To: Design
From: Engineering manager, floor care
Subject: Kick-off, lidar robot vacuum and mop

Flat owners with pets and hard floors want daily vacuuming and wiping without supervision. We need a lidar-guided household robot that does both, at 50,000 a year.

Targets:
- Pass between chair legs 380 mm apart, turn on the spot there, and run under furniture with 110 mm clearance.
- Dry mass at most 3.5 kg.
- 14.4 V battery; 1.7 h a charge in standard mode, drawing 22 W on average at most.
- Travel at 0.25 m/s or more. Fan suction at least 1,800 Pa.
- Hold at least 0.15 L of dust and 0.2 L of water. No dripping when parked.
- Keep both wheels on the floor when it falls 20 mm away beneath them.
- Sweep out to skirting boards. Never drive off a stair.
- Survive 100 N on the front in a collision, 60 N backward on its highest part when wedged under a sofa, and 150 N from a palm leaning on top.
- The owner empties, fills, clears hair and leaves off the mop without tools.

It must use our present dock, whose two contacts are 80 mm apart, and its 19 V, 0.6 A adapter, which has a 5.5 x 2.1 mm plug for direct charging.

Use is indoors, among hair, grit and wet floors. Household safety follows IEC 60335-2-2; any laser must be class 1.

We have a normal appliance maker's base: presswork, die casting, machining, plastics and rubber moulding, blow moulding, extrusion, heading, wire forming, sheet converting, plating, painting and electronics assembly, with catalogue suppliers for motors and sensors.

**Design reasoning**

Sizes are in millimetres. The origin is on the floor under the centre, y forward, z up.

**1. Loads on three wheels**
I budget 3.0 kg dry, or 29.4 N. The axle is at y -3 and the trailing caster touches at y 117, so the base is 120. With the weight an estimated 13 ahead of the axle, the caster carries 29.4 x 13 / 120 = 3.2 N and each drive wheel 13 N. A 150 N palm on the turret at y 46 adds 61 N to the caster and 44 N to each wheel. The mop presses on the floor with 3 N, 109 behind the axle, which adds 2.7 N to the caster: 67 N in all.

Hair winds round the caster's pin, and the gaps of 0.6 beside the roller admit no finger, so roller and pin come out by hand. The pin snaps up into two slots in the fork, where the floor's push only seats it. In each slot an acetal finger, 11.3 long and 2.35 x 1.7 in section, bends 0.5 aside: 3 x 2,600 x 0.96 x 0.5 / 11.3³ = 2.6 N. With a 45 degree lip and friction of 0.2, the pull is 2.6 x (1.2 / 0.8 + 0.2) = 4.4 N a slot, or 9 N for both. Fingernails catch in the roller's hollow ends; once out, the pin slides from the roller.

**2. Turning between chair legs**
A round body with its wheels near the middle turns in little more than its own width. A D-shaped body holds a wider brush, but a square front 340 wide and 170 ahead of the axle sweeps 2 x √(170² + 170²) = 481, against 380 available. The round body is 340 across, or 341 over the front rub strip. Turning about the axle, 3 behind the centre, it sweeps 2 x (171.2 + 3) = 348.

**3. Seeing all round under a sofa**
The deck's lid is at z 77 and the turret ends at 96. A scanner in the nose would be lower but blind behind. A bought class 1 head turns at 300 rpm on a thin ball bearing. A coil and a light link fill its centre, so no cable twists; the motor therefore stands 52 aside and drives by a belt. Three posts, each 4.5 wide, hold the cap and shade small sectors, one straight ahead.

**4. One rear tank for dust and water**
A top-loading dust box ahead of the tank would have to share the fan's space: only 8 remain between the duct lid at z 63.6 and the deck at 71.5. The rear bay has full height and lies directly behind the roller, so one tank holds both.
- Dust: about 136 x 46 x 32 below the filter = 0.20 L.
- Water: about 6,400 mm² x 43 up to the filler neck's foot, less draft and wells = 0.25 L.
- A wick would drip when parked. A small pump has valves that hold 3 kPa; 43 of water gives 0.4 kPa.

The mop plate floats on two springs and pulls off its clips.

**5. Wheels that drop**
A vertical slide above the wheel has no room: the tyre's crown is at z 68 and the deck's underside at 71.5. Instead the gear case is a swing arm 54 long, with the motor on its pivot axis. Its 30 degrees drop the wheel 54 x sin 30° = 27. A spring pulls 12 N at a lever of 30.5, giving 6.8 N at the tyre. At full drop this falls to about 3.7 N.

Three 4:1 stages give 64:1. The 5,100 rpm motor then turns the 68 wheel at 80 rpm, or 0.28 m/s. Assuming 1.5 N of rolling drag and 1.5 N from the mop, each wheel needs 0.05 N·m; the drive is rated for 0.12. A current limit caps it at 0.44 N·m, which is 31 N on the output gear's teeth.

The wheel's middle is 8.5 inboard of the nearer axle bearing's middle, and the bearings are 6 apart. Under the palm, that bearing takes 57 x 14.5 / 6 = 138 N.

**6. Roller and side brushes**
A floating roller head follows carpet better, but only 11 lie between the roller tunnel and the tank port for a flexible joint. I fix the deck and let the bristles reach 1.5 into the floor, the rubber blades 0.5. On carpet the roller needs 0.04 N·m at 1,250 rpm, or 5.2 W from an 8 W motor through 6:1. A 2.2 A limit holds a jam to 0.15 N·m.

Bought gearmotors turn the side brushes with 0.03 N·m, or 0.4 N at the tips. The tips reach x 174, 4 past the body.

**7. Suction and exhaust**
A 58 impeller at 18,000 rpm has a tip speed of 55 m/s: 0.56 x 1.2 x 55² = 2,030 Pa. Its shaft takes 15 W of the blower's 20 W. Air passes through roller, dust chamber, filter and fan, then round the left wheel to the side grille. A rubber flap keeps dust in when the fan stops.

**8. A bumper that feels side knocks**
The bumper floats on two springs and can swing. Each switch trips after 1.3 of the bumper's 4 travel. Two rubber buffers take the last 2.5: ½ x 3.0 x 0.28² = 0.12 J, which is 47 N on average and about 94 N at the peak.

**9. Battery and charging**
Twelve nickel-metal hydride cells also give 14.4 V, but at about 55 g each they weigh 0.66 kg. Four 18650 lithium cells weigh 0.2 kg with their protection and store 14.4 x 2.6 = 37 Wh, 34 usable. Standard mode, with the fan slowed to 12,500 rpm, is budgeted at 20 W. Two pads 24 long, 81 between centres, meet the dock; a side jack takes the adapter.

**10. Leads**
Long leads run above the battery bay and through a comb on the roller deck; wheel leads have slack for the swing. Many plugs differ in series or pole count, but the fan's also fits the keys' socket, the roller's a side brush's and a pad's a bump switch's. A swap there could do damage, so each of those leads needs a coloured sleeve that matches a spot printed beside its socket; neither is in the model yet. Two silicone hoses join the pump to the water chamber and the drip outlet.

**Making 50,000 a year**
- Injection moulding: PC-ABS for chassis, ducts and wheel hoods; ABS for shell, bumper and arm cases; tinted PC for the tank, so the water shows. Most walls are 1.6 to 2.5, with 0.6 to 1 degree of draft.
- Acetal for caster fork, latch, turntable and cluster gears, which slide, turn or mesh; PA6 for the output gears.
- TPE moulded over the wheel hubs; blades, scraper and plug pressed in rubber.
- Stamped brass pads, headed steel axles, turned and hobbed brass pinions, coiled springs.
- Die-cut foam, flap and mop cloth.
- Bought: motors, blower, bearings, lidar head, pump, filter, battery, sensors, screws.

**Assembly**
1. Build the arms, roller drive, ducts, lidar, bumper and tank separately. Press each wheel on before its gear cover shuts off the axle's head.
2. Fit pads, cliff sensors and caster to the chassis, then roller drive, deck, side gearmotors, fan and ducts.
3. Lay in the arms, screw down their hoods and hook on the springs.
4. Mount and plug in the main board; slide in the tank; lower the top shell and screw it from below.
5. Add bumper, bottom strip, turret cap, ring and lid, then battery, roller, brushes and mop.

For service, the tank unlatches, the roller frame and the caster's roller unsnap and the side brushes pull off. The battery cover has two screws. The lid is taped, so changing the lidar belt is a workshop job.

**Check against the brief**

| Target | Verdict |
|---|---|
| 380 gap, turning | Met: the rigid body sweeps 348; the brush bristles reach farther and bend |
| 110 clearance | Met: 96 |
| 3.5 kg dry | Met on estimate: 3.0 kg; weigh the first build |
| 14.4 V, 22 W, 1.7 h | To be tested: 1.7 h on the 20 W budget, but 1.5 h at 22 W; if it draws more than 20 W, the pack needs 18650 cells of higher capacity |
| 0.25 m/s | Met: 0.28 |
| 1,800 Pa | Met by rating at full fan speed: 2,000; standard mode gives about 960 |
| Dust, water | Met: 0.20 L and 0.25 L |
| No dripping | To be tested |
| 20 wheel drop | Met: 27, with less grip at the bottom |
| Skirting boards | To be tested: 4 beyond the side |
| Stairs | To be tested. Three sensors look down in front, none behind, so it may reverse only over floor just crossed |
| 100 N collision | To be tested: 94 N worked dry, about 102 N with a full tank, so the test must go a little past 100 |
| 60 N on turret | To be tested, once the bending of the cap's three posts is worked out |
| 150 N palm | To be tested: estimated 35 MPa in the cap, against a yield near 50. A lasting 15 kg is too much |
| Tool-free care | Met for tank, roller, side brushes and mop; to be tested for the caster, whose roller and pin snap out at an estimated 9 N. Without the mop a full tank may lift the nose. This stays open until weight is moved forward; till then the tank must be emptied first |
| Dock and adapter | Met for spacing and plug: contacts at x ±40 land on pads from 28.5 to 52.5, and the jack is 5.5 x 2.1. Whether the dock's contacts reach the pads, at y 128 and z 8.2, must be checked on its drawing |
| Hair, grit, wet floors | Not shown: the gear covers have dust lips, but no seal is drawn at the wheel axles. Run them in wet grit and hair before release |
| IEC 60335-2-2 | To be tested |
| Laser class 1 | Met by the bought head |

I also accept that the fixed roller follows uneven floors only by its bristles. Another fault remains open: the two pad leads can be swapped. A diode on the board prevents damage, but the robot won't charge at the dock until they are put right, so one pad must get a plug that fits no other socket.

design.py (build123d, millimetres) builds the pieces and their assembly, and ends with product, the parts list, where each made piece names the folder of its shop programs. Its other words: bodies: what moves as one, the first standing still; joins: how the copies of a body hold; joints: a tree, each at 0 in the pose drawn; stops: copies that meet at the end of a range; couples: gears, screws, belts and cables; followers: pushed along until they touch; rolls: how it runs on the floor; springs: their two ends; cables: drawn only; order: each copy with the way it comes from, and how far; show: about six seconds of the product at work; along: threaded on before the wire is fixed; bends: pressed aside as the other moves; limbs: a latch, tab or flap that bends as part of its piece; yearly: how many are made in a year; spec: the ratings, loads, sizes and flows of such a product; drives: what moves each axis. Part 1 of 5:

FILE: design.py
"""Lidar robot vacuum and mop. Front is +y, the robot's right is +x."""
from collections import namedtuple
from functools import cache
from math import acos, atan2, cos, degrees, hypot, pi, radians, sin, sqrt, tan

from build123d import *


# Mouldings
WALL, THIN, RIB = 2.5, 1.8, 1.6
DRAFT, LEAST_DRAFT, LAND = 1.0, 0.6, 2.8  # a land is the part of a bore without draft
BOSS_D, PILOT_D, CLEAR_D = 6.2, 2.3, 3.3  # for thread-forming screws 2.9
SMALL_BOSS_D, SMALL_PILOT_D, SMALL_CLEAR_D = 5.0, 1.7, 2.5  # for thread-forming screws 2.2
EAR_D, EAR_T = 8, 2  # screw ears of the inner pieces

# Body
BODY_R, EDGE_R = 170, 6
BELLY_Z, CHINE_Z, SKIRT_Z, RIM_Z, DECK_Z, LID_Z = 10, 17, 20, 73.7, 74, 77
FLOOR_Z, CEILING_Z = BELLY_Z + WALL, DECK_Z - WALL
SKIRT_LEAN = 0.55
REAR_BELLY_R, FRONT_BELLY_R, FRONT_CHINE_R = 158, 151, 153
RAMP_Y, RAMP_R, RAMP_ANGLE = 140, 200, 27  # the belly rises toward the nose, and lifts it over a sill
NOSE_R, NOSE_Y, NOSE_WALL_Z, SIDE_WALL_Z, NOSE_GAP_X = 161.4, -5, 34, 66, 16  # flange and wall behind the bumper
FLOOR_RIB_Z, FLOOR_RIBS = 17.5, [((-97.5, -5), (77, -5)), ((-8, -5), (-8, 49)), ((22, -5), (22, 49)), ((-97.5, 30), (-8, 30)), ((-97.5, 62), (-70, 62)), ((70, 62), (97.5, 62))]
DECK_R, LEDGE_R, LEDGE_Z = 154, 160.3, 69.2  # the ledge carries the bumper's lip
RING_R, RING_OUT_R, RING_FLANGE_R, LID_T = 155, 161.5, 148, 2
RING_PINS, LID_PINS, PIN_D = [(0, 151), (0, -151), (151, 0), (-151, 0)], [(70, -15), (-70, -15)], 2.4
LID_RIB_RS, POST_LIFT = (100, 125), 2.7  # a post ends 0.3 over a screw's head
TOWERS, TOWER_D, TOWER_BORE, TOWER_Z = [(62, 120), (154, -20), (128, -83)], 11.6, 7.6, 48
PANEL_ANGLE, PANEL_W, PANEL_Z = 119, 57, 48
VENT_D, VENT_PITCH, VENT_COLUMNS, VENT_ROWS = 2.6, 3.6, 9, 7
ROCKER_X, JACK_X, PANEL_MID_Z = -3, -19.5, 35  # on the right side
KEY_X, KEY_Y, KEY_D, OVAL_W, OVAL_H, KEY_TRAVEL = 13, 124, 15, 54, 27, 0.3
KEY_PLAY = 0.4  # over a button's flange, so that no tolerance presses its switch
KEY_BOARD_Z, KEY_SCREW_X, KEY_BOARD_W, KEY_BOARD_H, BOARD_T = 65, 31, 70, 24, 1.6

# Bumper
BUMPER_END_Y, BUMPER_TRAVEL, LIP_R = -7, 4, 158.5
SEAM_Y = BUMPER_END_Y - BUMPER_TRAVEL - 0.3
WINDOW_ANGLE, WINDOW_Z0, WINDOW_Z1, RUB_ANGLE, RUB_Z = 80, 30.5, 54, 70, 23.5
WINDOW_KEY_W, WINDOW_KEY_Z, REBATE, LEDGE_W, WINDOW_GAP, WINDOW_END_GAP = 8, 29, 1.3, 2.5, 0.25, 0.8
STRIP_Z, STRIP_R, STRIP_SCREW_R, STRIP_SCREW_ANGLES = 14.4, 155.2, 164.6, (-62, -38, -9, 9, 38, 62)
# The bumper floats: two horns hold its middle sideways and a peg at each end holds it back against the springs, so a push from the side swings it and sends that end back
HORN_Y, HORN_Z, HORN_W, BUMPER_SWING = 155, 28, 6.4, 0.7
GUIDE_X, GUIDE_Y, GUIDE_W, GUIDE_L, GUIDE_PLAY = 157.4, 14, 4, 8, 0.4
STOP_XS, STOP_W, STRIP_SINK, BUFFER_X, BUFFER_D, BUFFER_L = (17, 60), 8, 1.5, 33.5, 8, 10  # rubber buffers take a knock over the last 2.5 before the stops
BUMP_Z, BUMP_SPRING_X, BUMP_SPRING_Y, BUMP_SWITCH_X, BUMP_SWITCH_Y, BUMP_GAP = 25, 72, 129.5, 50, 146, 0.3
SWITCH_L, SWITCH_H, SWITCH_T, SWITCH_PITCH, SWITCH_HOLE_Y = 20, 10, 6.4, 9.5, -7
PLUNGER_H, PLUNGER_TRAVEL, LIFT_PRESS = 5, 4.4, 2  # it trips at 1; the switch's lever is drawn as a plunger
SMALL_SPRING_D, SMALL_SPRING_WIRE, SMALL_SPRING_L, SPIGOT_L = 6, 0.5, 18, 5
EYE_R, EYE_ANGLES, WALL_EYE = 150, (-36, -12, 12, 36), (148.5, 40)  # infrared sensors behind the window; the one on the right flank follows walls
CLIFFS, CLIFF_L, CLIFF_W = [(154.6, 0, 4.7), (147, 54.5, 0), (147, -54.5, 0)], 16, 5.4  # radius, angle from the front, and height over the belly

# Underside
PAD_X, PAD_Y, PAD_L, PAD_W, PAD_T, PAD_Z, PAD_TAB_W, PAD_TAB_L = 40.5, 128, 24, 20, 0.4, 8.6, 5, 4.5
CASTER_Y, SOCKET_R, SOCKET_Z, STEM_BOSS_Z, CASTER_RIBS = 123, 25, 29, 38, 6
CASTER_TRAIL, CASTER_R, CASTER_W, FORK_Z0, FORK_SHOULDER_Z, FORK_Z1, STEM_D, CASTER_PIN_D = 6, 10, 22, 6, 13.5, 24, 4, 3
COVER_X, COVER_Y0, COVER_Y1, COVER_SCREW, COVER_TONGUE_X = 83, 15, 112, (31, 100), 45
PACK_L, PACK_W, PACK_T, PACK_Y, PACK_ROOF_Z = 136, 38, 20, 70, 33  # four 18650 cells, two by two
PACK_PLUG_X, PACK_PLUG_Y, PACK_PLUG_W, PACK_PLUG_T, PACK_PLUG_Z0, PACK_PLUG_Z1, LEAD_ROOM_X, LEAD_ROOM_Y = 58, 44, 14, 6, 22, 40, 20, 37
BRUSH_X, BRUSH_Y, BRUSH_HUB_D, BRUSH_ARM_R, BRUSH_R, BRUSH_Z, BRUSH_SLOPE = 102, 103, 24, 28, 72, 5.7, 9  # the arms leave the hub at BRUSH_Z and point at the floor
BRUSH_PEG, BRUSH_PEG_Z, BRUSH_BARB_Z, BRUSH_NECK_Z, BRUSH_SHAFT_D, BRUSH_CORE_D = 5, 7.8, 10.4, 15, 7.5, 9.4
BRUSH_MOTOR_X, BRUSH_MOTOR_Y, BRUSH_EAR_PITCH, BRUSH_CASE_Z = 90, 86, 38, 22

# Gears, module 0.6
MODULE, SHIFT, BACKLASH, PINION_TEETH, WHEEL_TEETH, DRIVE_TEETH = 0.6, 0.3, 0.06, 12, 48, 18
STAGE = MODULE * (PINION_TEETH + WHEEL_TEETH) / 2
GEAR_W, CLUSTER_H, LAYER_Z, GEAR_PIN_D = 4, 8.8, (2.3, 6.8, 11.3), 2
CASE_R, CASE_MOTOR_R, ARM_PIN_ZS, GEARBOX_PIN_Z = 17.5, 14.5, (-0.1, 1.1), -0.9

# The faces of the standard motor sizes 370 and 385
Motor = namedtuple("Motor", "d length boss_d boss_h shaft_d screw_d screw_pitch pad")  # the pad of its seat keeps the boss under the first gear
WHEEL_MOTOR, ROLLER_MOTOR = Motor(24.4, 31, 6.4, 1.5, 2, 3, 17, 0), Motor(27.7, 38, 10, 2.6, 2.3, 2.5, 16, 1)
LIDAR_SHAFT_D = 2

# Wheels
WHEEL_D, WHEEL_W, WHEEL_X, WHEEL_Y, RIM_D, TREAD_DEPTH, TREAD_BLOCKS, TYRE_KEYS = 68, 18, 101.5, -3, 56, 2.5, 20, 6
AXLE_Z, ARM_L, ARM_DROP = WHEEL_D / 2, 3 * STAGE, 30
PIVOT_Y = WHEEL_Y + ARM_L
ARM_X, ARM_DEPTH = 121.2, 16.4
ARM_SCREWS = [(-45, -17.6), (-67, 13), (13, -3.5)]
SLEEVE_D, TRUNNION_D, AXLE_D, AXLE_HEAD_D, AXLE_TIP_D, AXLE_L = 28, 8, 5, 5.8, 4.6, 23.5
WELL_X0, WELL_X1, WELL_Y0, WELL_Y1, TYRE_ROOM = 99, 142.3, -39.5, 67.5, 2.2
HOOD_Z, HOOD_SCREWS = AXLE_Z + CASE_R + 2, [(112, -47.4), (114, 75.4), (149.4, 24)]
EAR_BACK, EAR_HOLE, SPRING_X, SPRING_POST_Y, SPRING_Z, SPRING_D, SPRING_WIRE = 14, (-10, 29.5), 139, -30, 64.5, 6.5, 0.8
SPRING_SLOT_Y, SPRING_SLOT_W = SPRING_POST_Y - 4.8, 1.6  # takes the spring's rear hook
LIFT_SWITCH_X, LIFT_SWITCH_Y = 138.4, PIVOT_Y - EAR_BACK - PLUNGER_H + LIFT_PRESS

# Roller
ROLLER_Y, ROLLER_Z, ROLLER_R, CORE_R, ROLLER_X0, ROLLER_X1, ROLLER_V, TUFTS_A_ROW = -39, 21, 21.5, 11, -70, 75, 4, 28
BRISTLE_R, ROLLER_TURN = 22.5, 45  # the bristles sweep 1.5 into the floor, the blades 0.5
TUNNEL_R, TUNNEL_X, POCKET_R, POCKET_X, IDLE_CAP_D, IDLE_CAP_L, DRIVE_PEG = 22.9, 76, 9.2, -88.5, 18, 11, 5.5
FRAME_X0, FRAME_X1, FRAME_Y0, FRAME_Y1, FRAME_Z, MOUTH_X, MOUTH_Y0, MOUTH_Y1, FRAME_TAB_X = -93, 87, -68.5, -10.5, 6, 74.5, -58, -17, 45
FRAME_TAB_L, FRAME_TAB_T = 9, 1.8
OPENING_Y0, OPENING_Y1, SNAP_X, SNAP_W, CURB_Z = -67.3, -11.7, 57, 16, 22
DECK_SCREWS = [(-85, -20), (-85, -58), (-8, -5), (22, -5)]
GEARBOX_X, GEARBOX_DEPTH, GEARBOX_FOOT_Z, GEARBOX_FEET_Y = 80, 12.4, 24, (-53, 31)
GEARBOX_ANGLES, GEARBOX_SCREWS = (45, 0, -15), [(-18, 17.2), (-16, 52.6), (18.2, 41.5)]

# Air
PORT_X, INLET_Z0, INLET_Z1, OUTLET_Z0, OUTLET_Z1 = 40, 26, 39, 53, 58.5
FAN_X, FAN_Y, FAN_Z0, FAN_Z1, FAN_INLET_D = -50, 15, 36, 50, 30
IMPELLER_D, SCROLL_R0, SCROLL_R1 = 58, 32, 41  # at 18000 rpm its tips run at 55 m/s, for 2000 Pa at a pressure number of 0.56
NOZZLE_X0, NOZZLE_X1, NOZZLE_Y = -95.8, -78.8, -20
FAN_SCREWS, MOUTH_SCREW = [(-9, 19), (-78.5, 49), (-66, -20)], (48, -57)  # the third and the mouth's go into the roller's deck
DUCT_Z0, DUCT_Z1, DUCT_TOWER_Z, DUCT_TOWER_D = 51, 62, 60.4, 9.6
EXHAUST_Z0, EXHAUST_Z1, EXHAUST_LOW_Z, EXHAUST_RAMP_XS, EXHAUST_SCREW = 35.4, 48.6, 21, (-100, -130), (-134, -47.4)
MOUTH_U0, MOUTH_U1, MOUTH_V, COLLAR_V, COLLAR_W = -9.2, 29.4, 159.85, 162.5, 2.4  # across the grille, and out toward it

# Lidar
LIDAR_Y, CAP_D, CAP_Z, COLLAR_D, SLOT_Z0, SLOT_Z1, POSTS, POST_W = 46, 74, 96, 79, 80, 87, 3, 4.5
CAP_EAR_Z, CAP_EAR_T, CAP_EAR_H, CAP_EAR_D, CAP_TURN, BELT_SLOT_W = 71.2, 1.6, 3.4, 9, 20, 20  # under the lid
LIDAR_BASE_Z, LIDAR_EAR_R, LIDAR_BEARING_Z, BELT_Z, HEAD_Z, HEAD_D, HEAD_SINK = 62, 47, 58, 68, 70, 64, 1.9
LIDAR_MOTOR_R, LIDAR_MOTOR_ANGLE, TURNTABLE_R, PULLEY_R, BELT_D, HEAD_SCREW_R, INDEX_TEETH = 52, -45, 28, 3.5, 1.5, 23.6, 15

# Tank and mop
BAY_Y, BAY_X, BAY_FRONT_X, BAY_RIM_X, BAY_RIM_Y, BAY_Z = -74, 106, 112, 125, -115, 66
DRAIN_XS, DRAIN_YS = (109.3, 113.7), (-91.5, -81.5)  # a window in the belly beside each rail
TANK_Y, TANK_T, TANK_Z, TANK_PULL = BAY_Y - 2, 2, 63.6, 100
PORT_Y, FLAP_T, FLAP_LAP = BAY_Y + 0.8, 0.5, 3.4
SEAL_W, SEAL_GAP, WATER_HOLE_D, SPIGOT_D, DIRECTOR_H, DIRECTOR_W = 3, 2.1, 1, 3.6, 0.4, 0.7
DUST_X, DUST_R, DUST_CENTRE_Y, DUST_WALL, FILTER_Z, FILTER_T = 68, 125, -11, 2.4, 44.5, 9
DOOR_T, DOOR_X, DOOR_OPEN, DOOR_SEAL_T, SEAL_Y, SILL_Z, RECESS_X = 2.5, 73.2, 94, 4, TANK_Y - 5.3, 14.5, 78  # the dust chamber's door
HINGE_Y, HINGE_Z, HINGE_D, LUG_Z, CATCH_X, CATCH_T, CATCH_Z, CATCH_BARB = TANK_Y - DOOR_T, 60.9, 3, 57, 77, 2.2, 24, 0.6
LATCH_W, LATCH_Z, LATCH_Y, LATCH_TRAVEL, LATCH_SPRING_Y, HOOK_W = 36, 37, -154, 3.5, -162.5, 24
FILL_X, FILL_Y, FILL_D, TAB_W, TAB_L, NECK_L = -93, -97, 16, 22, 33, 9
PUMP_WALL_X, PUMP_X, PUMP_Y, PUMP_D, PUMP_Z, BARB_X, HOSE_D, HOSE_BEND = 82, 95, -106, 16, 44, 4, 5, 8
BARB_Z, DRIP_Y, SUCTION_Y, SUCTION_Z = PUMP_Z + 4, PUMP_Y + 2 * HOSE_BEND, PUMP_Y - 2 * HOSE_BEND, 15.6
PUMP_SCREWS, PUMP_BOSS_Z, PC_BOSS_D, PC_PILOT_D = [(89.5, -83), (89.5, -133)], 62.2, 5.5, 1.85
CONTACT_X, CONTACT_W, CONTACT_Z = 100, 12, 55
MOP_R, MOP_T, MOP_Y, MOP_RAMP_L, DRIP_XS = 167, 4, -79, 7, (-90, -54, -18, 18, 54, 90)
MOP_SQUEEZE, MOP_RISE, MOP_DROP, MOP_SPRING_AT = 0.3, 2.5, 1.5, (36, -112)  # the plate floats on two springs, which squeeze the pile with 3 N
CLIP_X, CLIP_Y, CLIP_W, CLIP_T, CLIP_Z, CLIP_BARB = 74, -106, 10, 1.6, 18, 0.6  # it hangs by two clips, and pulls off at 20 N for vacuuming alone

# Main board
BOARD_Z, BOARD_X, BOARD_Y0, BOARD_Y1, BOARD_NOTCH = 44, 70, 56, 132, (54, 112)
BOARD_SCREWS = [(48, 72), (44, 107)]
SPEAKER_X, SPEAKER_Y, SPEAKER_D, SPEAKER_T = 127, -58, 20, 4
COMB_XS, COMB_PITCH, LEAD_FORK_X, LEAD_FORK_Y, COMB_Z = (63, 69), 6, 130, 46, 67  # slots that keep the long leads from under the top shell's ribs
# JST series: pitch, body beyond the outer pins, width, height of the socket, height with its plug, grams a pole
Series = namedtuple("Series", "pitch end width socket_h mated_h grams")
SERIES = {"PH": Series(2, 2, 4.6, 6, 9, 0.15), "XH": Series(2.5, 2.45, 5.75, 7, 9.8, 0.25), "ZH": Series(1.5, 1.5, 3.5, 4.5, 5.6, 0.08)}
# name: reference, poles, x, y, turn
SOCKETS = {
    "battery": ("J1", 5, 57, 61, 0), "switch": ("J2", 7, 41, 61, 0), "roller": ("J3", 2, 26, 61, 0), "fan": ("J4", 4, -46, 61, 0),
    "lidar": ("J5", 6, -30, 61, 0), "pump": ("J6", 2, 65, 70, 90), "speaker": ("J7", 2, 57, 89, 90),
    "right wheel": ("J8", 6, 65, 83, 90), "left wheel": ("J9", 6, -65, 83, 90),
    "right brush": ("J10", 2, 65, 96, 90), "left brush": ("J11", 2, -65, 96, 90),
    "wall eye": ("J12", 3, 44, 127, 0), "front cliff": ("J13", 3, -44, 127, 0), "keys": ("J14", 4, 0, 127, 0),
}
for side, hand in ((1, "right"), (-1, "left")):  # each pad, sensor and switch has a lead and a plug of its own
    for name, poles, x, y, turn in (("pad", 2, 9.5, 127, 0), ("inner eye", 3, 18, 127, 0), ("bump", 2, 26.3, 127, 0), ("outer eye", 3, 34.6, 127, 0), ("cliff", 3, 50, 118, 90), ("lift", 2, 55, 106, 0)):
        SOCKETS[f"{hand} {name}"] = (f"J{len(SOCKETS) + 1}", poles, side * x, y, turn)
SOCKET_SERIES = dict.fromkeys(SOCKETS, "PH") | dict.fromkeys(("roller", "right brush", "left brush"), "XH") | dict.fromkeys(("pump", "lidar"), "ZH")

ADD, CUT, KEEP = Mode.ADD, Mode.SUBTRACT, Mode.INTERSECT
FOOT = (Align.CENTER, Align.CENTER, Align.MIN)


# ---------------------------------------------------------------- sketches and features

def polar(r, angle, centre=(0, 0)):
    return centre[0] + r * cos(radians(angle)), centre[1] + r * sin(radians(angle))


def from_front(r, angle):
    return polar(r, 90 - angle)


def both(*places):
    """Each place and its twin on the left."""
    return [(side * x, y) for x, y in places for side in (1, -1)]


def outline(*corners):
    """A polygon; a third number rounds that corner."""
    turn = sum(a[0] * b[1] - a[1] * b[0] for a, b in zip(corners, corners[1:] + corners[:1]))
    with BuildSketch() as s:
        Polygon(*[c[:2] for c in corners][::1 if turn > 0 else -1], align=None)
        for x, y, *r in corners:
            if r and r[0]:
                fillet(s.vertices().sort_by_distance((x, y, 0))[0], r[0])
    return s.sketch


def rect(x0, x1, y0, y1, r=0):
    return outline((x0, y0, r), (x1, y0, r), (x1, y1, r), (x0, y1, r))


def centred(w, h, r=0):
    return rect(-w / 2, w / 2, -h / 2, h / 2, r)


def disc(d, at=(0, 0)):
    with BuildSketch() as s:
        with Locations(at):
            Circle(d / 2)
    return s.sketch


def wrap(*circles):
    """The outline of a taut band round circles (x, y, r), given anticlockwise."""
    pairs = list(zip(circles, circles[1:] + circles[:1]))
    ways = [degrees(atan2(b[1] - a[1], b[0] - a[0]) - acos((a[2] - b[2]) / hypot(b[0] - a[0], b[1] - a[1]))) for a, b in pairs]
    with BuildSketch() as s:
        with BuildLine():
            for k, (a, b) in enumerate(pairs):
                sweep_angle = (ways[k] - ways[k - 1]) % 360
                ThreePointArc(*[polar(a[2], ways[k - 1] + f * sweep_angle, a) for f in (0, 0.5, 1)])
                Line(polar(a[2], ways[k], a), polar(b[2], ways[k], b))
        make_face()
    return s.sketch


def drafted(sketch, z0, z1, mode=ADD, taper=DRAFT):
    """Extrudes a sketch from z0 to z1; it narrows toward z1."""
    way = (0, 0, 1 if z1 > z0 else -1)
    with BuildPart() as feature:
        extrude(Plane.XY.offset(z0) * sketch, abs(z1 - z0), dir=way)
        draft([f for f in feature.faces() if abs(f.normal_at().Z) < 0.5], Plane((0, 0, z0), z_dir=way), taper)
    add(feature.part, mode=mode)


def straight(sketch, z0, z1, mode=ADD, on=Plane.XY):
    """Extrudes a sketch from z0 to z1 along the normal of a plane."""
    with BuildPart() as feature:
        extrude(on.offset(z0) * sketch, z1 - z0, dir=on.z_dir)
    add(feature.part, mode=mode)


def rod(d, z0, z1, mode=ADD):
    with Locations((0, 0, min(z0, z1))):
        Cylinder(d / 2, abs(z1 - z0), align=FOOT, mode=mode)


def peg(d, z0, z1, mode=ADD, taper=LEAST_DRAFT):
    """A drafted boss or cored hole, d across at its tip z1."""
    root = d / 2 + abs(z1 - z0) * tan(radians(taper))
    with Locations((0, 0, min(z0, z1))):
        Cone(*((root, d / 2) if z1 > z0 else (d / 2, root)), abs(z1 - z0), align=FOOT, mode=mode)


def turned(*profile, arc=360, mode=ADD):
    """Revolves a profile of (r, z) about z; a part turn is centred on the front."""
    with BuildPart() as feature:
        revolve(Rot(0, 0, 90 - arc / 2) * (Plane.XZ * outline(*profile)), Axis.Z, arc)
    add(feature.part, mode=mode)


def pilot(mouth, floor, d=PILOT_D):
    """The cored hole of a thread-forming screw, with its lead-in; below the first threads it is drafted."""
    way, depth = (1 if floor > mouth else -1), abs(floor - mouth)
    floor_r = d / 2 - max(depth - LAND, 0) * tan(radians(LEAST_DRAFT))
    turned((0, mouth), (d / 2 + 0.3, mouth), (d / 2, mouth + 0.4 * way), (d / 2, mouth + LAND * way), (floor_r, floor), (0, floor), mode=CUT)


def seat(mouth, floor, d, grip=None):
    """A bore with a lead-in, d across; given a grip, only that much at the floor, and drafted above it."""
    way, depth = (1 if floor > mouth else -1), abs(floor - mouth)
    wide_r = d / 2 + (depth - 0.4 - grip) * tan(radians(LEAST_DRAFT)) if grip else d / 2
    turned((0, mouth), (wide_r + 0.3, mouth), (wide_r, mouth + 0.4 * way), *([(d / 2, floor - grip * way)] if grip else []), (d / 2, floor), (0, floor), mode=CUT)


def teeth(count, shift):
    """An involute gear's outline, 20 degrees, with a tooth on +x."""
    pitch_r = MODULE * count / 2
    base_r, tip_r, root_r = pitch_r * cos(radians(20)), pitch_r + MODULE * (1 + shift), pitch_r - MODULE * (1.25 - shift)
    involute = lambda r: tan(acos(base_r / r)) - acos(base_r / r)
    thick = MODULE * (pi / 2 + 2 * shift * tan(radians(20))) - BACKLASH
    half = lambda r: degrees(thick / 2 / pitch_r + involute(pitch_r) - involute(max(r, base_r)))
    flank = (root_r, (max(root_r, base_r) + tip_r) / 2, tip_r)
    with BuildSketch() as s:
        with BuildLine():
            for k in range(count):
                a, b = 360 * k / count, 360 * (k + 1) / count
                ThreePointArc(*[polar(r, a - half(r)) for r in flank])
                Line(polar(tip_r, a - half(tip_r)), polar(tip_r, a + half(tip_r)))
                ThreePointArc(*[polar(r, a + half(r)) for r in flank[::-1]])
                Line(polar(root_r, a + half(root_r)), polar(root_r, b - half(root_r)))
        make_face()
    return s.sketch


def meshed(turn, count, other_count, toward):
    """The turn of a gear that meshes with one which stands at turn; toward is the way from that one to this."""
    return toward + 180 + (180 - (turn - toward) * count) / other_count


# ---------------------------------------------------------------- body

def skirt_profile(inset=0.0, top=RIM_Z):
    """The white side with its round edge, or a surface inset from it."""
    return [(0, SKIRT_Z), (BODY_R - inset, SKIRT_Z), (BODY_R - SKIRT_LEAN - inset, top, EDGE_R - inset), (0, top)]


def bumper_inside():
    return [(0, SKIRT_Z), (BODY_R - WALL, SKIRT_Z), (BODY_R - SKIRT_LEAN - WALL, CEILING_Z - 0.1, EDGE_R - WALL), (LIP_R, CEILING_Z + 0.4), (0, CEILING_Z + 0.4)]


@cache
def hull_of_chassis(inset=0.0, top=SKIRT_Z):
    """The chassis's outer body: a chamfered rear, and a front that stands back for the bumper, with ramps up from the belly and from the pads' platforms."""
    rise, belly, lag = tan(radians(RAMP_ANGLE)), BELLY_Z + inset, inset * tan(radians(RAMP_ANGLE / 2))
    with BuildPart() as hull:
        turned((0, belly), (REAR_BELLY_R - inset / 2, belly), (BODY_R - 0.6 - inset, CHINE_Z + inset / 2), (BODY_R - 0.65 - inset, top), (0, top))
        straight(rect(-200, 200, SEAM_Y - inset, 200), 0, top, CUT)
        with BuildPart():
            with Locations((0, RAMP_Y - RAMP_R)):
                turned((0, belly), (RAMP_R - lag, belly), (RAMP_R - lag + 30, belly + 30 * rise), (0, belly + 30 * rise))
            with BuildPart():
                z, y = belly if inset else PAD_Z, RAMP_Y + 0.5 + inset * 0.6
                straight(outline((0, z), (y, z), (y + 30, z + 30 * rise), (0, z + 30 * rise)), -BODY_R, BODY_R, on=Plane.YZ)
                drafted(rect(PAD_X - PAD_L / 2 - 4 + inset, PAD_X + PAD_L / 2 + 4 - inset, PAD_Y - PAD_W / 2 - 4 + inset, BODY_R, 4 - inset), top, PAD_Z, KEEP, 5)
                mirror(about=Plane.YZ)
            turned((0, PAD_Z), (FRONT_BELLY_R - inset * 0.8, PAD_Z), (FRONT_CHINE_R - inset, CHINE_Z), (FRONT_CHINE_R - inset, top), (0, top), mode=KEEP)
    return hull.part


def bay_outline(grow=0.0):
    """The rear bay above its rails: it flares toward the rim."""
    flare = (BAY_RIM_X - BAY_FRONT_X) / (BAY_Y - BAY_RIM_Y)
    far_x = BAY_FRONT_X + grow + flare * (200 + BAY_Y)
    return outline((BAY_FRONT_X + grow * 0.75, BAY_Y + grow), (-BAY_FRONT_X - grow * 0.75, BAY_Y + grow), (-far_x, -200), (far_x, -200))


def cover_outline(grow=0.0):
    with BuildSketch() as s:
        add(rect(-COVER_X - grow, COVER_X + grow, COVER_Y0 - grow, COVER_Y1 + grow, 4 + grow))
        add(disc(2 * (SOCKET_R + WALL + 0.3 - grow), (0, CASTER_Y)), mode=CUT)
    return s.sketch


def pack_bay(grow=0.0):
    """Round the pack's middle, with room behind it for its lead and plug"""
    x, y, back, side, r = PACK_L / 2 + 0.8 + grow, PACK_W / 2 + 0.8 + grow, LEAD_ROOM_Y - PACK_Y - grow, LEAD_ROOM_X - grow, 2 + grow
    return outline((x, y, r), (-x, y, r), (-x, -y, r), (side, -y), (side, back, r), (x, back, r))


def well_outline(grow=0.0):
    return rect(WELL_X0 - grow, WELL_X1 + grow, WELL_Y0 - grow, WELL_Y1 + grow, 2 + grow)


def roller_opening():
    x, end, y0, y1 = TUNNEL_X + 2.8, POCKET_X - 2.8, OPENING_Y0 - 0.2, OPENING_Y1 + 0.2
    return outline((x, y0), (x, y1), (-x, y1), (-x, ROLLER_Y + 12), (end, ROLLER_Y + 12), (end, ROLLER_Y - 12), (-x, ROLLER_Y - 12), (-x, y0))


def wall_link(x, y):
    """The point where the web from a hood screw's boss meets the wheel well."""
    near_x, near_y = min(x, WELL_X1 + 1.5), min(max(y, WELL_Y0 - 1.5), WELL_Y1 + 1.5)
    return (near_x, near_y)


def brush_turn(side):
    """The way from a side brush to its motor."""
    return degrees(atan2(BRUSH_MOTOR_Y - BRUSH_Y, side * (BRUSH_MOTOR_X - BRUSH_X)))


def brush_screws(side):
    return [polar(BRUSH_EAR_PITCH / 2, brush_turn(side) + a, (side * BRUSH_MOTOR_X, BRUSH_MOTOR_Y)) for a in (90, -90)]


def guide_notch():
    """The room in the flange for a peg of the bumper, which moves back and to either side."""
    return centred(2 * (GUIDE_X - FRONT_CHINE_R - 0.1), GUIDE_L + BUMPER_TRAVEL + 0.3).moved(Pos(0, -BUMPER_TRAVEL / 2 - 0.1))


CLIFF_PLACES = [Location((*from_front(r, a), z), -a) for r, a, z in CLIFFS]
EYE_PLACES = [Location((*from_front(EYE_R, a), NOSE_WALL_Z), -a) for a in EYE_ANGLES] + [Location((*WALL_EYE, NOSE_WALL_Z), -90)]
BUMP_PIN, BUMP_SCREW = [(BUMP_SWITCH_X + s * SWITCH_PITCH / 2, BUMP_SWITCH_Y + SWITCH_HOLE_Y) for s in (1, -1)]
COVER_TOP_Z = BELLY_Z + THIN
COVER_BOSS_Z = BELLY_Z + 4.4


@cache
def make_chassis():
    root = BELLY_Z + 1
    hood_screws, towers, board_screws = both(*HOOD_SCREWS), both(*TOWERS), both(*BOARD_SCREWS)
    eyes = [(eye.position.X, eye.position.Y) for eye in EYE_PLACES]
    feet = [(GEARBOX_X + GEARBOX_DEPTH / 2, y) for y in GEARBOX_FEET_Y]
    bosses = [(hood_screws[4:], AXLE_Z), (brush_screws(1) + brush_screws(-1), BRUSH_CASE_Z), (DECK_SCREWS, ROLLER_Z), (feet, GEARBOX_FOOT_Z)]
    tall_bosses = [(FAN_SCREWS[:2], FAN_Z1 - EAR_T), (board_screws[2:], BOARD_Z), (hood_screws[:4], AXLE_Z), ([EXHAUST_SCREW], EXHAUST_Z0)]
    with BuildPart() as chassis:
        # pan, and the flange that the bumper slides round
        add(hull_of_chassis())
        drafted(disc(2 * NOSE_R, (0, NOSE_Y)), CHINE_Z, SKIRT_Z)
        add(hull_of_chassis(WALL, SKIRT_Z + 1), mode=CUT)
        with BuildPart():
            # walls behind the bumper
            drafted(disc(2 * NOSE_R - 0.6, (0, NOSE_Y)), SKIRT_Z - 1, NOSE_WALL_Z)
            drafted(disc(2 * NOSE_R - 4.2, (0, NOSE_Y)), NOSE_WALL_Z, SKIRT_Z - 1, CUT)
            drafted(rect(NOSE_GAP_X - 0.1, 108, 78, 170), SKIRT_Z - 1, NOSE_WALL_Z, KEEP, LEAST_DRAFT)
            drafted(rect(38.6, 80, 100, 170), NOSE_WALL_Z, SKIRT_Z - 1, CUT)
            drafted(wrap(*[(*from_front(r, EYE_ANGLES[2]), RIB / 2) for r in (EYE_R, NOSE_R + NOSE_Y - 1.3)]), SKIRT_Z - 1, NOSE_WALL_Z - 2)
            with BuildPart():
                drafted(disc(2 * NOSE_R - 0.6, (0, NOSE_Y)), SKIRT_Z - 1, SIDE_WALL_Z, taper=LEAST_DRAFT)
                drafted(disc(2 * NOSE_R - 4.2, (0, NOSE_Y)), SIDE_WALL_Z, SKIRT_Z - 1, CUT, LEAST_DRAFT)
                drafted(rect(106, 170, SEAM_Y + 0.5, 170), SKIRT_Z - 1, SIDE_WALL_Z, KEEP)
                drafted(rect(106, 170, WELL_Y1 - 10, WELL_Y1 + 10), SIDE_WALL_Z, SKIRT_Z - 1, CUT)
            mirror(about=Plane.YZ)
            drafted(rect(WALL_EYE[0], BODY_R, WALL_EYE[1] - 8.5, WALL_EYE[1] + 8.5), SIDE_WALL_Z, NOSE_WALL_Z - 1, CUT)
        with BuildPart():
            # wheel well with the seats of the arm's pivot
            drafted(well_outline(WALL), root, AXLE_Z, taper=LEAST_DRAFT)
            drafted(well_outline(0.2), AXLE_Z, root, CUT, LEAST_DRAFT)
            straight(disc(SLEEVE_D + 0.4, (PIVOT_Y, AXLE_Z)), WELL_X0 - 5, WELL_X0 + 2, CUT, Plane.YZ)
            straight(disc(TRUNNION_D + 0.4, (PIVOT_Y, AXLE_Z)), WELL_X1 - 2, WELL_X1 + 5, CUT, Plane.YZ)
            for x, y in HOOD_SCREWS:
                drafted(wrap((x, y, 0.9), (*wall_link(x, y), 0.9)), root, AXLE_Z - 4, taper=LEAST_DRAFT)
            # cradle of the bumper spring, curbs for the frame's snaps, rail of the tank
            with Locations((BUMP_SPRING_X, BUMP_SPRING_Y)):
                drafted(outline((-5.2, -2), (5.2, -2), (6.4, 6), (-6.4, 6)), root, BUMP_Z + 3.5, taper=LEAST_DRAFT)
                drafted(outline((-3.4, -0.1), (3.4, -0.1), (4.8, 7), (-4.8, 7)), BUMP_Z + 3.5, root, CUT, LEAST_DRAFT)
                drafted(rect(-0.9, 0.9, -1, 3), root, BUMP_Z - SMALL_SPRING_D / 2 - 0.4, taper=LEAST_DRAFT)
            drafted(rect(SNAP_X - 11, SNAP_X + 11, OPENING_Y1 - 1, OPENING_Y1 + 2), root, CURB_Z)
            drafted(rect(SNAP_X - 11, SNAP_X + 11, OPENING_Y0 - 2, OPENING_Y0 + 1), root, CURB_Z)
            drafted(rect(BAY_X - 1, BAY_X + WALL, -140, BAY_Y + 1), root, SKIRT_Z)
            mirror(about=Plane.YZ)
            with BuildPart():
                # walls of the bay, notched for the two air ports and the pump's contacts
                drafted(bay_outline(2.8), root, CEILING_Z - 1.6, taper=LEAST_DRAFT)
                drafted(bay_outline(0.7), CEILING_Z - 1.6, root, CUT, LEAST_DRAFT)
                drafted(disc(2 * (BODY_R - WALL - 0.5)), root, CEILING_Z, KEEP)
                drafted(rect(-PORT_X - 6, PORT_X + 6, BAY_Y - 3, BAY_Y + 6), CEILING_Z, ROLLER_Z, CUT)
                drafted(rect(CONTACT_X - CONTACT_W / 2 - 0.3, CONTACT_X + CONTACT_W / 2 + 0.3, BAY_Y - 3, BAY_Y + 6), CEILING_Z, CONTACT_Z, CUT, LEAST_DRAFT)
            # floor ribs, screw towers, bosses and the back of the caster's socket
            for a, b in FLOOR_RIBS:
                drafted(wrap((*a, RIB / 2), (*b, RIB / 2)), root, FLOOR_RIB_Z)
            with Locations(*towers):
                peg(TOWER_D - 0.8, root, TOWER_Z + 1.2)
            for places, top in bosses:
                with Locations(*places):
                    peg(BOSS_D, root, top)
            for places, top in tall_bosses:
                with Locations(*places):
                    peg(BOSS_D + 0.6, root, top)
            with Locations(*eyes):
                peg(SMALL_BOSS_D, root, NOSE_WALL_Z)
            drafted(disc(2 * (SOCKET_R + WALL + 0.1), (0, CASTER_Y)), root, SOCKET_Z + WALL)
            with Locations(*CLIFF_PLACES[1:]):
                drafted(centred(CLIFF_L + 6.5, CLIFF_W + 4.9, 2.2), root, CHINE_Z + 1)
            with Locations(*both(BUMP_PIN)):
                peg(4, root, BUMP_Z - SWITCH_T / 2)
                rod(PIN_D - 0.2, BUMP_Z - SWITCH_T / 2, BUMP_Z + SWITCH_T / 2 - 1)
            with Locations(*both(BUMP_SCREW)):
                peg(SMALL_BOSS_D, root, BUMP_Z - SWITCH_T / 2)
            with BuildPart(mode=KEEP):
                add(hull_of_chassis(1.0))
                rod(2 * BODY_R, SKIRT_Z - 1, CEILING_Z)
        # battery bay under its sunken cover, with the main board's rear bosses
        drafted(rect(-COVER_X - 2.4, COVER_X + 2.4, COVER_Y0 - 2.4, COVER_Y1 + 2.4, 6), root, COVER_TOP_Z + WALL)
        with Locations((0, PACK_Y)):
            drafted(pack_bay(2.4), root, PACK_ROOF_Z + WALL)
        with Locations(*board_screws[:2]):
            peg(BOSS_D, PACK_ROOF_Z + 1, BOARD_Z)
            pilot(BOARD_Z, PACK_ROOF_Z + 1.6)
        for x, y in board_screws[:2]:
            for end, near in ((BOARD_Y0, y - 2.4), (PACK_Y + PACK_W / 2 + 1.4, y + 2.4)):
                drafted(wrap((x, end, RIB / 2 + 0.1), (x, near, RIB / 2 + 0.1)), PACK_ROOF_Z + 1, BOARD_Z - 3.5)  # they bear the posts under the turret
        with Locations(*both(COVER_SCREW)):
            peg(11.4, root, COVER_BOSS_Z + 2)
            peg(BOSS_D, root, COVER_BOSS_Z + 10)
        # the boss on the caster's socket, and the ribs that brace it
        with Locations((0, CASTER_Y)):
            peg(8.4, SOCKET_Z + 1, STEM_BOSS_Z)
        with BuildPart():
            with Locations((0, CASTER_Y)):
                with PolarLocations(0, CASTER_RIBS, 90):
                    drafted(rect(3, SOCKET_R + 1.6, -THIN / 2, THIN / 2), SOCKET_Z + 1, STEM_BOSS_Z)
                turned((0, SOCKET_Z), (SOCKET_R + 2, SOCKET_Z), (SOCKET_R + 2, SOCKET_Z + WALL + 1), (6, STEM_BOSS_Z - 0.6), (0, STEM_BOSS_Z - 0.6), mode=KEEP)
        # mounds of the side brushes, pods of the cliff sensors
        with BuildPart():
            with BuildSketch(Plane.XY.offset(BELLY_Z)):
                add(disc(36, (BRUSH_X + 0.5, BRUSH_Y - 20)))
            with BuildSketch(Plane.XY.offset(BELLY_Z - 1.6)):
                add(disc(14, (BRUSH_X - 1, BRUSH_Y - 5)))
            loft()
            with Locations((BRUSH_X, BRUSH_Y)):
                peg(15.6, root, BELLY_Z - 2)
                peg(15.4, root, SKIRT_Z + 1)
            mirror(about=Plane.YZ)
        for r, angle, lift in CLIFFS:
            with Locations(Location((*from_front(r, angle), 0), -angle)):
                drafted(centred(CLIFF_L + 6, CLIFF_W + 4.4, 2), CHINE_Z, BELLY_Z + lift - 0.3)
                drafted(centred(CLIFF_L + 6, CLIFF_W + 4.4, 2), CHINE_Z, SKIRT_Z + lift)
        # speaker's seat
        with Locations((SPEAKER_X, SPEAKER_Y)):
            peg(SPEAKER_D + 3, root, FLOOR_Z + SPEAKER_T)
            rod(SPEAKER_D + 0.2, FLOOR_Z + 1, FLOOR_Z + SPEAKER_T, CUT)
            rod(SPEAKER_D - 3, FLOOR_Z, FLOOR_Z + 1, CUT)
            with PolarLocations(4.5, 6):
                rod(2, BELLY_Z, FLOOR_Z, CUT)

        # hollows from below
        drafted(cover_outline(0.3), BELLY_Z, COVER_TOP_Z, CUT)
        with Locations((0, PACK_Y)):
            drafted(pack_bay(), BELLY_Z, PACK_ROOF_Z, CUT)
        with Locations((PACK_PLUG_X, PACK_PLUG_Y)):
            straight(centred(PACK_PLUG_W + 0.4, PACK_PLUG_T + 0.4), PACK_ROOF_Z, PACK_ROOF_Z + WALL, CUT)  # takes the battery's connector
        with Locations(*both(COVER_SCREW)):
            peg(8.8, BELLY_Z, COVER_BOSS_Z, CUT)
            pilot(COVER_BOSS_Z, COVER_BOSS_Z + 8.6)
        with Locations(*both((COVER_TONGUE_X, COVER_Y0))):
            straight(rect(-7.4, 7.4, -5, -0.3), FLOOR_Z, FLOOR_Z + 3, CUT)
            straight(rect(-7.4, 7.4, -0.3, 8), COVER_TOP_Z, FLOOR_Z + 3, CUT)
        with Locations((0, CASTER_Y)):
            drafted(disc(2 * SOCKET_R), BELLY_Z, SOCKET_Z, CUT)
            seat(SOCKET_Z, STEM_BOSS_Z, STEM_D + 0.2)
        with Locations(*towers):
            peg(TOWER_BORE - 0.8, BELLY_Z, TOWER_Z - WALL, CUT)
            rod(CLEAR_D, TOWER_Z - WALL, TOWER_Z, CUT)
            peg(BOSS_D + 0.3, TOWER_Z + 1.2, TOWER_Z, CUT, 20)
        for places, top in tall_bosses:
            with Locations(*places):
                peg(3.2, BELLY_Z - 2, top - 10, CUT)
                pilot(top, top - 10)
        for places, top in bosses:
            with Locations(*places):
                pilot(top, max(FLOOR_Z + 0.4, top - 14))
        with Locations(*eyes):
            pilot(NOSE_WALL_Z, NOSE_WALL_Z - 12, SMALL_PILOT_D)
        with Locations(*both(BUMP_SCREW)):
            pilot(BUMP_Z - SWITCH_T / 2, FLOOR_Z + 1, SMALL_PILOT_D)
        with Locations(*both((BRUSH_X, BRUSH_Y))):
            peg(11.4, BELLY_Z - 2, SKIRT_Z + 1, CUT)
        with Locations(*CLIFF_PLACES):
            drafted(centred(CLIFF_L + 0.4, CLIFF_W + 0.4), BELLY_Z, SKIRT_Z, CUT, LEAST_DRAFT)
            straight(centred(CLIFF_L + 3, CLIFF_W + 1.8), BELLY_Z - 1, BELLY_Z + 1.4, CUT)
        with Locations(*both((PAD_X, PAD_Y))):
            drafted(centred(7.5, 6.5, 1), PAD_Z, FLOOR_Z, CUT)  # the plug of the pad's lead passes through
        with Locations(*both(*[(PAD_X + s * (PAD_L - PAD_T) / 2, PAD_Y) for s in (1, -1)])):
            straight(centred(1.6, PAD_TAB_W + 0.4), PAD_Z - 1, FLOOR_Z, CUT)
        with Locations(*both((GUIDE_X, GUIDE_Y))):
            straight(guide_notch(), CHINE_Z, SKIRT_Z + GUIDE_PLAY, CUT)
        # openings for the wheels, the roller and the tank
        with BuildPart(mode=CUT):
            straight(outline((WELL_X0 + 0.4, WELL_Y0 + 0.5, 2), (ARM_X + 0.5, WELL_Y0 + 0.5, 2), (ARM_X + 0.5, -23), (WELL_X1 - 0.4, -23, 2), (WELL_X1 - 0.4, 38),
                             (WELL_X1 - 1.9, 50), (ARM_X - 1, 50), (ARM_X - 1, 41), (WELL_X0 + 0.4, 41, 2)), BELLY_Z - 1, FLOOR_Z + 1)
            straight(rect(ARM_X, WELL_X1 - 1, PIVOT_Y - 4, PIVOT_Y + 11), CHINE_Z + 1.3, SKIRT_Z + 1)
            straight(rect(*DRAIN_XS, *DRAIN_YS), BELLY_Z, FLOOR_Z)
            mirror(about=Plane.YZ)
        drafted(roller_opening(), BELLY_Z, CURB_Z, CUT)
        drafted(rect(-BAY_X - 0.2, BAY_X + 0.2, -200, BAY_Y + 0.12), BELLY_Z, CHINE_Z, CUT)
        drafted(rect(-BAY_X - 0.2, BAY_X + 0.2, -200, BAY_Y + 0.05), SKIRT_Z, CHINE_Z, CUT)
    return chassis.part


LIDAR_EARS = [polar(LIDAR_EAR_R, 90 * k) for k in range(4)]
CAP_SCREWS = [polar(LIDAR_EAR_R, CAP_TURN + 90 * k) for k in range(4)]
DECK_POSTS = [(x, y, z + POST_LIFT) for places, z in ((both(BOARD_SCREWS[0]), BOARD_Z + BOARD_T), (DECK_SCREWS[3:], ROLLER_Z + EAR_T)) for x, y in places]
LIDAR_MOTOR_AT = polar(LIDAR_MOTOR_R, LIDAR_MOTOR_ANGLE)


def cap_ear(grow=0.0):
    return wrap((LIDAR_EAR_R, 0, CAP_EAR_D / 2 + grow), (CAP_D / 2 - 6, 0, CAP_EAR_D / 2 + 1.5 + grow))


def oval(grow=0.0):
    return wrap(*[(s * (OVAL_W - OVAL_H) / 2, KEY_Y, OVAL_H / 2 + grow) for s in (1, -1)])

@cache
def make_top_shell():
    with BuildPart() as shell:
        # rear skirt and deck; in front a ledge for the bumper's lip
        turned(*skirt_profile())
        drafted(rect(-200, 200, SEAM_Y - 0.55, 200), DECK_Z, SKIRT_Z - 1, CUT, LEAST_DRAFT)
        rod(2 * LEDGE_R, LEDGE_Z, LEDGE_Z + 2.2)
        rod(2 * DECK_R, LEDGE_Z, DECK_Z)
        with BuildPart(mode=CUT):
            turned(*skirt_profile(WALL, CEILING_Z))
            straight(rect(-200, 200, SEAM_Y - WALL - 0.5, 200), LEDGE_Z, DECK_Z, CUT)
            rod(2 * (DECK_R - WALL), LEDGE_Z - 1, CEILING_Z)
        # notches for the tank and the two side panels
        straight(outline((-BAY_RIM_X - 0.7, SKIRT_Z - 1), (BAY_RIM_X + 0.7, SKIRT_Z - 1), (BAY_RIM_X, BAY_Z, 3), (-BAY_RIM_X, BAY_Z, 3)), 100, 180, CUT, Plane.XZ)
        with Locations(*[Rot(0, 0, s * PANEL_ANGLE) for s in (1, -1)]):
            drafted(rect(-PANEL_W / 2 - 0.4, PANEL_W / 2 + 0.4, 160, 175), SKIRT_Z - 1, PANEL_Z, CUT, LEAST_DRAFT)
        # the oval that holds the buttons
        drafted(oval(-0.5), DECK_Z, LID_Z)
        drafted(oval(-2.7), CEILING_Z, LID_Z - WALL, CUT)
        with Locations(*both((KEY_X, KEY_Y))):
            rod(KEY_D + 0.5, DECK_Z, LID_Z, CUT)
        # ribs that stiffen the deck and hold the tank down
        with Locations(*both((55, 0), (100, 0))):
            drafted(rect(-RIB / 2, RIB / 2, -128, TANK_Y - 2), CEILING_Z, BAY_Z - 0.1)
        for y in (-30, -56):
            drafted(rect(-92, 92, y - RIB / 2, y + RIB / 2), CEILING_Z, CEILING_Z - 5)
        with Locations(*both((86, 0), (56, 0))):
            drafted(rect(-RIB / 2, RIB / 2, -58, 112), CEILING_Z, CEILING_Z - 5)
        with Locations(*both((127, 0))):
            drafted(rect(-RIB / 2, RIB / 2, -70, 70), CEILING_Z, CEILING_Z - 5)
        drafted(rect(-92, 92, 104 - RIB / 2, 104 + RIB / 2), CEILING_Z, CEILING_Z - 5)
        with Locations(*both((LIFT_SWITCH_X - SWITCH_PITCH / 2 - 2.6, LIFT_SWITCH_Y - SWITCH_H / 2))):
            drafted(centred(RIB + 0.4, 6), CEILING_Z, HOOD_Z + SWITCH_T + 0.4)  # keeps the lift switch on its pins
        # bosses
        with Locations(*both(*TOWERS)):
            peg(BOSS_D, CEILING_Z, TOWER_Z, taper=DRAFT)
            peg(3.2, DECK_Z, TOWER_Z + 11, CUT)
            pilot(TOWER_Z, TOWER_Z + 11)
        # three posts round the turret; under a load they stand on the heads of screws below
        for x, y, foot in DECK_POSTS:
            with Locations((x, y)):
                peg(BOSS_D + 0.4, CEILING_Z, foot)
                peg(3.2, DECK_Z, foot + WALL, CUT)
        with Locations(*both((KEY_SCREW_X, KEY_Y))):
            peg(SMALL_BOSS_D, CEILING_Z, KEY_BOARD_Z + BOARD_T)
            pilot(KEY_BOARD_Z + BOARD_T, DECK_Z - 1.2, SMALL_PILOT_D)
        with Locations((0, LIDAR_Y)):
            # pockets for the cap's ears, and a slot through which the belt is changed
            with Locations(*[Rot(0, 0, CAP_TURN + 90 * k) for k in range(4)]):
                drafted(cap_ear(0.4 + THIN), CEILING_Z, CAP_EAR_Z - THIN)
                drafted(cap_ear(0.4), DECK_Z, CAP_EAR_Z, CUT)
            with Locations(*CAP_SCREWS):
                peg(SMALL_BOSS_D, CAP_EAR_Z - 1, CAP_EAR_Z - 6)
                pilot(CAP_EAR_Z, CAP_EAR_Z - 6, SMALL_PILOT_D)
            peg(COLLAR_D + 0.6, DECK_Z, CAP_EAR_Z - THIN, CUT)
            straight(wrap((0, 0, BELT_SLOT_W / 2), (*LIDAR_MOTOR_AT, BELT_SLOT_W / 2)), CEILING_Z, DECK_Z, CUT)
            with Locations(*LIDAR_EARS):
                peg(BOSS_D, CEILING_Z, LIDAR_BASE_Z + EAR_T)
                pilot(LIDAR_BASE_Z + EAR_T, DECK_Z - 1.2)
        with Locations(*RING_PINS, *LID_PINS):
            rod(PIN_D + 0.2, LEDGE_Z, DECK_Z, CUT)
    return shell.part


def make_trim_ring():
    under = LID_Z - LID_T
    with BuildPart() as ring:
        turned((RING_FLANGE_R, DECK_Z), (RING_OUT_R, DECK_Z), (RING_OUT_R, DECK_Z + 1.3), (RING_R + 1, LID_Z - 0.2), (RING_R + 0.2, LID_Z - 0.2), (RING_R + 0.1, under), (RING_FLANGE_R, under))
        with Locations(*RING_PINS):
            rod(PIN_D, DECK_Z - 2.2, DECK_Z)
    return ring.part


def make_lid():
    under = LID_Z - LID_T
    with BuildPart() as lid:
        turned((0, under), (RING_R - 0.2, under), (RING_R - 0.25, LID_Z, 1.2), (0, LID_Z))
        for r in LID_RIB_RS:
            turned((r - 0.6, DECK_Z), (r + 0.6, DECK_Z), (r + 0.7, under), (r - 0.7, under))  # lands for the tape
        with Locations(*LID_PINS):
            rod(PIN_D, DECK_Z - 2.2, under)
        with Locations((0, LIDAR_Y)):
            rod(COLLAR_D + 2, DECK_Z, LID_Z, CUT)
        straight(oval(0.3), DECK_Z, LID_Z, CUT)
    return lid.part


KEY_STEM_Z = KEY_BOARD_Z + BOARD_T + 5


def make_button():
    flange_z = LID_Z - WALL - KEY_PLAY
    with BuildPart() as button:
        turned((0, KEY_STEM_Z), (1.2, KEY_STEM_Z), (1.3, LID_Z - 1.4), (KEY_D / 2 - 1.4, LID_Z - 1.4), (KEY_D / 2 - 1.3, flange_z - 1.3), (KEY_D / 2 + 1.3, flange_z - 1.3),
               (KEY_D / 2 + 1.3, flange_z), (KEY_D / 2, flange_z), (KEY_D / 2 - 0.05, LID_Z + 0.2, 0.5), (0, LID_Z + 0.2))
    return button.part


def panel_blank():
    """A piece of the skirt with a flange behind it, facing +y."""
    band = lambda inset, t, top: [(BODY_R - inset, SKIRT_Z), (BODY_R - inset - SKIRT_LEAN * (top - SKIRT_Z) / (RIM_Z - SKIRT_Z), top),
                                  (BODY_R - inset - t - 0.3, top), (BODY_R - inset - t, SKIRT_Z)]
    with BuildPart() as blank:
        turned(*band(0, WALL + 0.5, PANEL_Z - 0.15), arc=30)
        straight(centred(PANEL_W, 400), 0, LID_Z, KEEP)
        with BuildPart():
            turned(*band(WALL + 0.05, 1.1, PANEL_Z + 3), arc=30)
            straight(centred(PANEL_W + 7, 400), 0, LID_Z, KEEP)
    return blank.part


def exhaust_mouth(grow=0.0):
    return rect(MOUTH_U0 - grow, MOUTH_U1 + grow, EXHAUST_LOW_Z - grow, EXHAUST_Z1 + RIB + grow, 0.6)


def make_grille():
    rise = VENT_PITCH * sin(radians(60))
    holes = [(PANEL_W / 2 - 3.5 - (c + r % 2 / 2) * VENT_PITCH, SKIRT_Z + 4.5 + r * rise) for c in range(VENT_COLUMNS) for r in range(VENT_ROWS)]
    with BuildPart() as grille:
        # a flat collar behind the holes, for the exhaust's seal
        with Locations(Location((0, COLLAR_V + 5, 0), (90, 0, 0))):
            drafted(exhaust_mouth(0.6), 0, 5)
            drafted(exhaust_mouth(0.6 - COLLAR_W), 5, 0, CUT)
        rod(2 * (BODY_R - WALL - 1), SKIRT_Z, LID_Z, KEEP)
        add(panel_blank())
        with Locations(*[Location((x, BODY_R, z), (90, 0, 0)) for x, z in holes]):
            rod(VENT_D, -1, 8, CUT)
    return grille.part


PANEL_FLAT_Y, PANEL_T = BODY_R - 5.6, 2
PANEL_FRAME = Location((0, 0, PANEL_MID_Z), (90, 0, 0))  # its z points inward


def panel_pocket(grow=0.0):
    return rect(JACK_X - 6.5 - grow, ROCKER_X + 8.5 + grow, -11 - grow, 11 + grow, 1 + grow)


def make_switch_panel():
    """Right side; the rocker switch and the charging jack lie in a pocket, inside the rim"""
    with BuildPart() as panel:
        add(panel_blank())
        with Locations(PANEL_FRAME):
            drafted(panel_pocket(RIB), 3 - BODY_R, PANEL_T - PANEL_FLAT_Y)
            drafted(panel_pocket(), -BODY_R, -PANEL_FLAT_Y, CUT)
            with Locations((ROCKER_X, 0)):
                straight(centred(12.66, 18.96), -PANEL_FLAT_Y, PANEL_T - PANEL_FLAT_Y, CUT)
            with Locations((JACK_X, 0)):
                rod(8.2, -PANEL_FLAT_Y, PANEL_T - PANEL_FLAT_Y, CUT)
    return panel.part


# ---------------------------------------------------------------- bumper

STRIP_SCREWS = [from_front(STRIP_SCREW_R, a) for a in STRIP_SCREW_ANGLES]


def skirt_r(z):
    return BODY_R - SKIRT_LEAN * (z - SKIRT_Z) / (RIM_Z - SKIRT_Z)


def window_profile(inset=0.0, front=0.0, back=WALL):
    """A section of the window or of its opening, between two depths under the skin; its edges open outward."""
    r, z0, z1, slope = skirt_r, WINDOW_Z0 + inset, WINDOW_Z1 - inset, 0.12
    return [(r(z0) - front, z0 + slope * front), (r(z1) - front, z1 - slope * front), (r(z1) - back, z1 - slope * back), (r(z0) - back, z0 + slope * back)]


def window_arc(inset=0.0):
    return 2 * (WINDOW_ANGLE - degrees(inset / BODY_R))


def window_key(grow, front):
    low, high = WINDOW_KEY_Z - grow, WINDOW_Z0 + 1
    with BuildPart() as key:
        turned((skirt_r(low) - front, low), (skirt_r(high) - front, high), (skirt_r(high) - REBATE, high), (skirt_r(low) - REBATE, low), arc=10)
        straight(centred(WINDOW_KEY_W + 2 * grow, 4 * BODY_R), 0, LID_Z, KEEP)
    return key.part


def spring_spigot(z0, z1):
    """A cross that the end turns of a small spring are pressed on, with a lead-in."""
    way, r = (1 if z1 > z0 else -1), SMALL_SPRING_D / 2 - SMALL_SPRING_WIRE
    with BuildPart() as spigot:
        turned((0, z0), (r + 0.04, z0), (r + 0.04, z0 + 2 * way), (r - 0.6, z1), (0, z1))
        with PolarLocations(0, 4):
            drafted(rect(0.7, 4, 0.7, 4), z1, z0, CUT)
    add(spigot.part)


@cache
def make_bumper():
    with BuildPart() as bumper:
        with BuildPart():
            # screw bosses, horns, spring seats and switch pushers
            for x, y in STRIP_SCREWS:
                straight(outline((x - 2.4, y - 2.3, 1.8), (x + 2.4, y - 2.3, 1.8), (x + 2.6, y + 12), (x - 2.6, y + 12)), SKIRT_Z, SKIRT_Z + 8.5)
            for side in (1, -1):
                with Locations(Location((side * (NOSE_GAP_X - GUIDE_PLAY - HORN_W / 2), BODY_R, HORN_Z), (90, 0, 0))):
                    drafted(centred(HORN_W + 0.3, WALL), 0, BODY_R - HORN_Y + 1.7, taper=LEAST_DRAFT)
                with Locations(Location((side * BUMP_SPRING_X, BODY_R - 12, BUMP_Z), (90, 0, 0))):
                    reach = BODY_R - 12 - BUMP_SPRING_Y - SMALL_SPRING_L
                    drafted(centred(8, WALL), 0, reach)
                    drafted(centred(WALL, 8), 0, reach)
                    spring_spigot(reach, reach + SPIGOT_L)
                with Locations(Location((side * BUMP_SWITCH_X, BODY_R - 5, BUMP_Z), (90, 0, 0))):
                    drafted(centred(6, WALL), 0, BODY_R - 5 - BUMP_SWITCH_Y - PLUNGER_H - BUMP_GAP)
            rod(2 * BODY_R - WALL, SKIRT_Z, RIM_Z, KEEP)
        with BuildPart():
            turned(*skirt_profile())
            turned(*bumper_inside(), mode=CUT)
            rod(2 * LIP_R, CEILING_Z, RIM_Z, CUT)
            drafted(rect(-200, 200, BUMPER_END_Y, 200), SKIRT_Z, RIM_Z, KEEP, LEAST_DRAFT)
        # the window's opening, and the rebate round it in which the window is glued
        turned(*window_profile(LEDGE_W, -0.5, WALL + 0.5), arc=window_arc(LEDGE_W + 1), mode=CUT)
        turned(*window_profile(0, -0.5, REBATE), arc=window_arc(), mode=CUT)
        add(window_key(WINDOW_GAP, -0.5), mode=CUT)
        with Locations(*STRIP_SCREWS):
            pilot(SKIRT_Z, SKIRT_Z + 8.5, SMALL_PILOT_D)
    return bumper.part


def make_window():
    with BuildPart() as window:
        turned(*window_profile(WINDOW_GAP, 0, REBATE), arc=window_arc(WINDOW_END_GAP))
        turned(*window_profile(LEDGE_W + WINDOW_GAP, 0.5, WALL), arc=window_arc(LEDGE_W + 1 + WINDOW_END_GAP))
        add(window_key(0, 0))  # centres it
    return window.part


def make_rub_strip():
    with BuildPart() as strip:
        turned((BODY_R - 0.03, RUB_Z), (BODY_R + 1.2, RUB_Z + 0.3, 1), (BODY_R + 1.2, WINDOW_Z0 - 0.4, 1), (BODY_R - 0.1, WINDOW_Z0 - 0.1), arc=2 * RUB_ANGLE)
    return strip.part
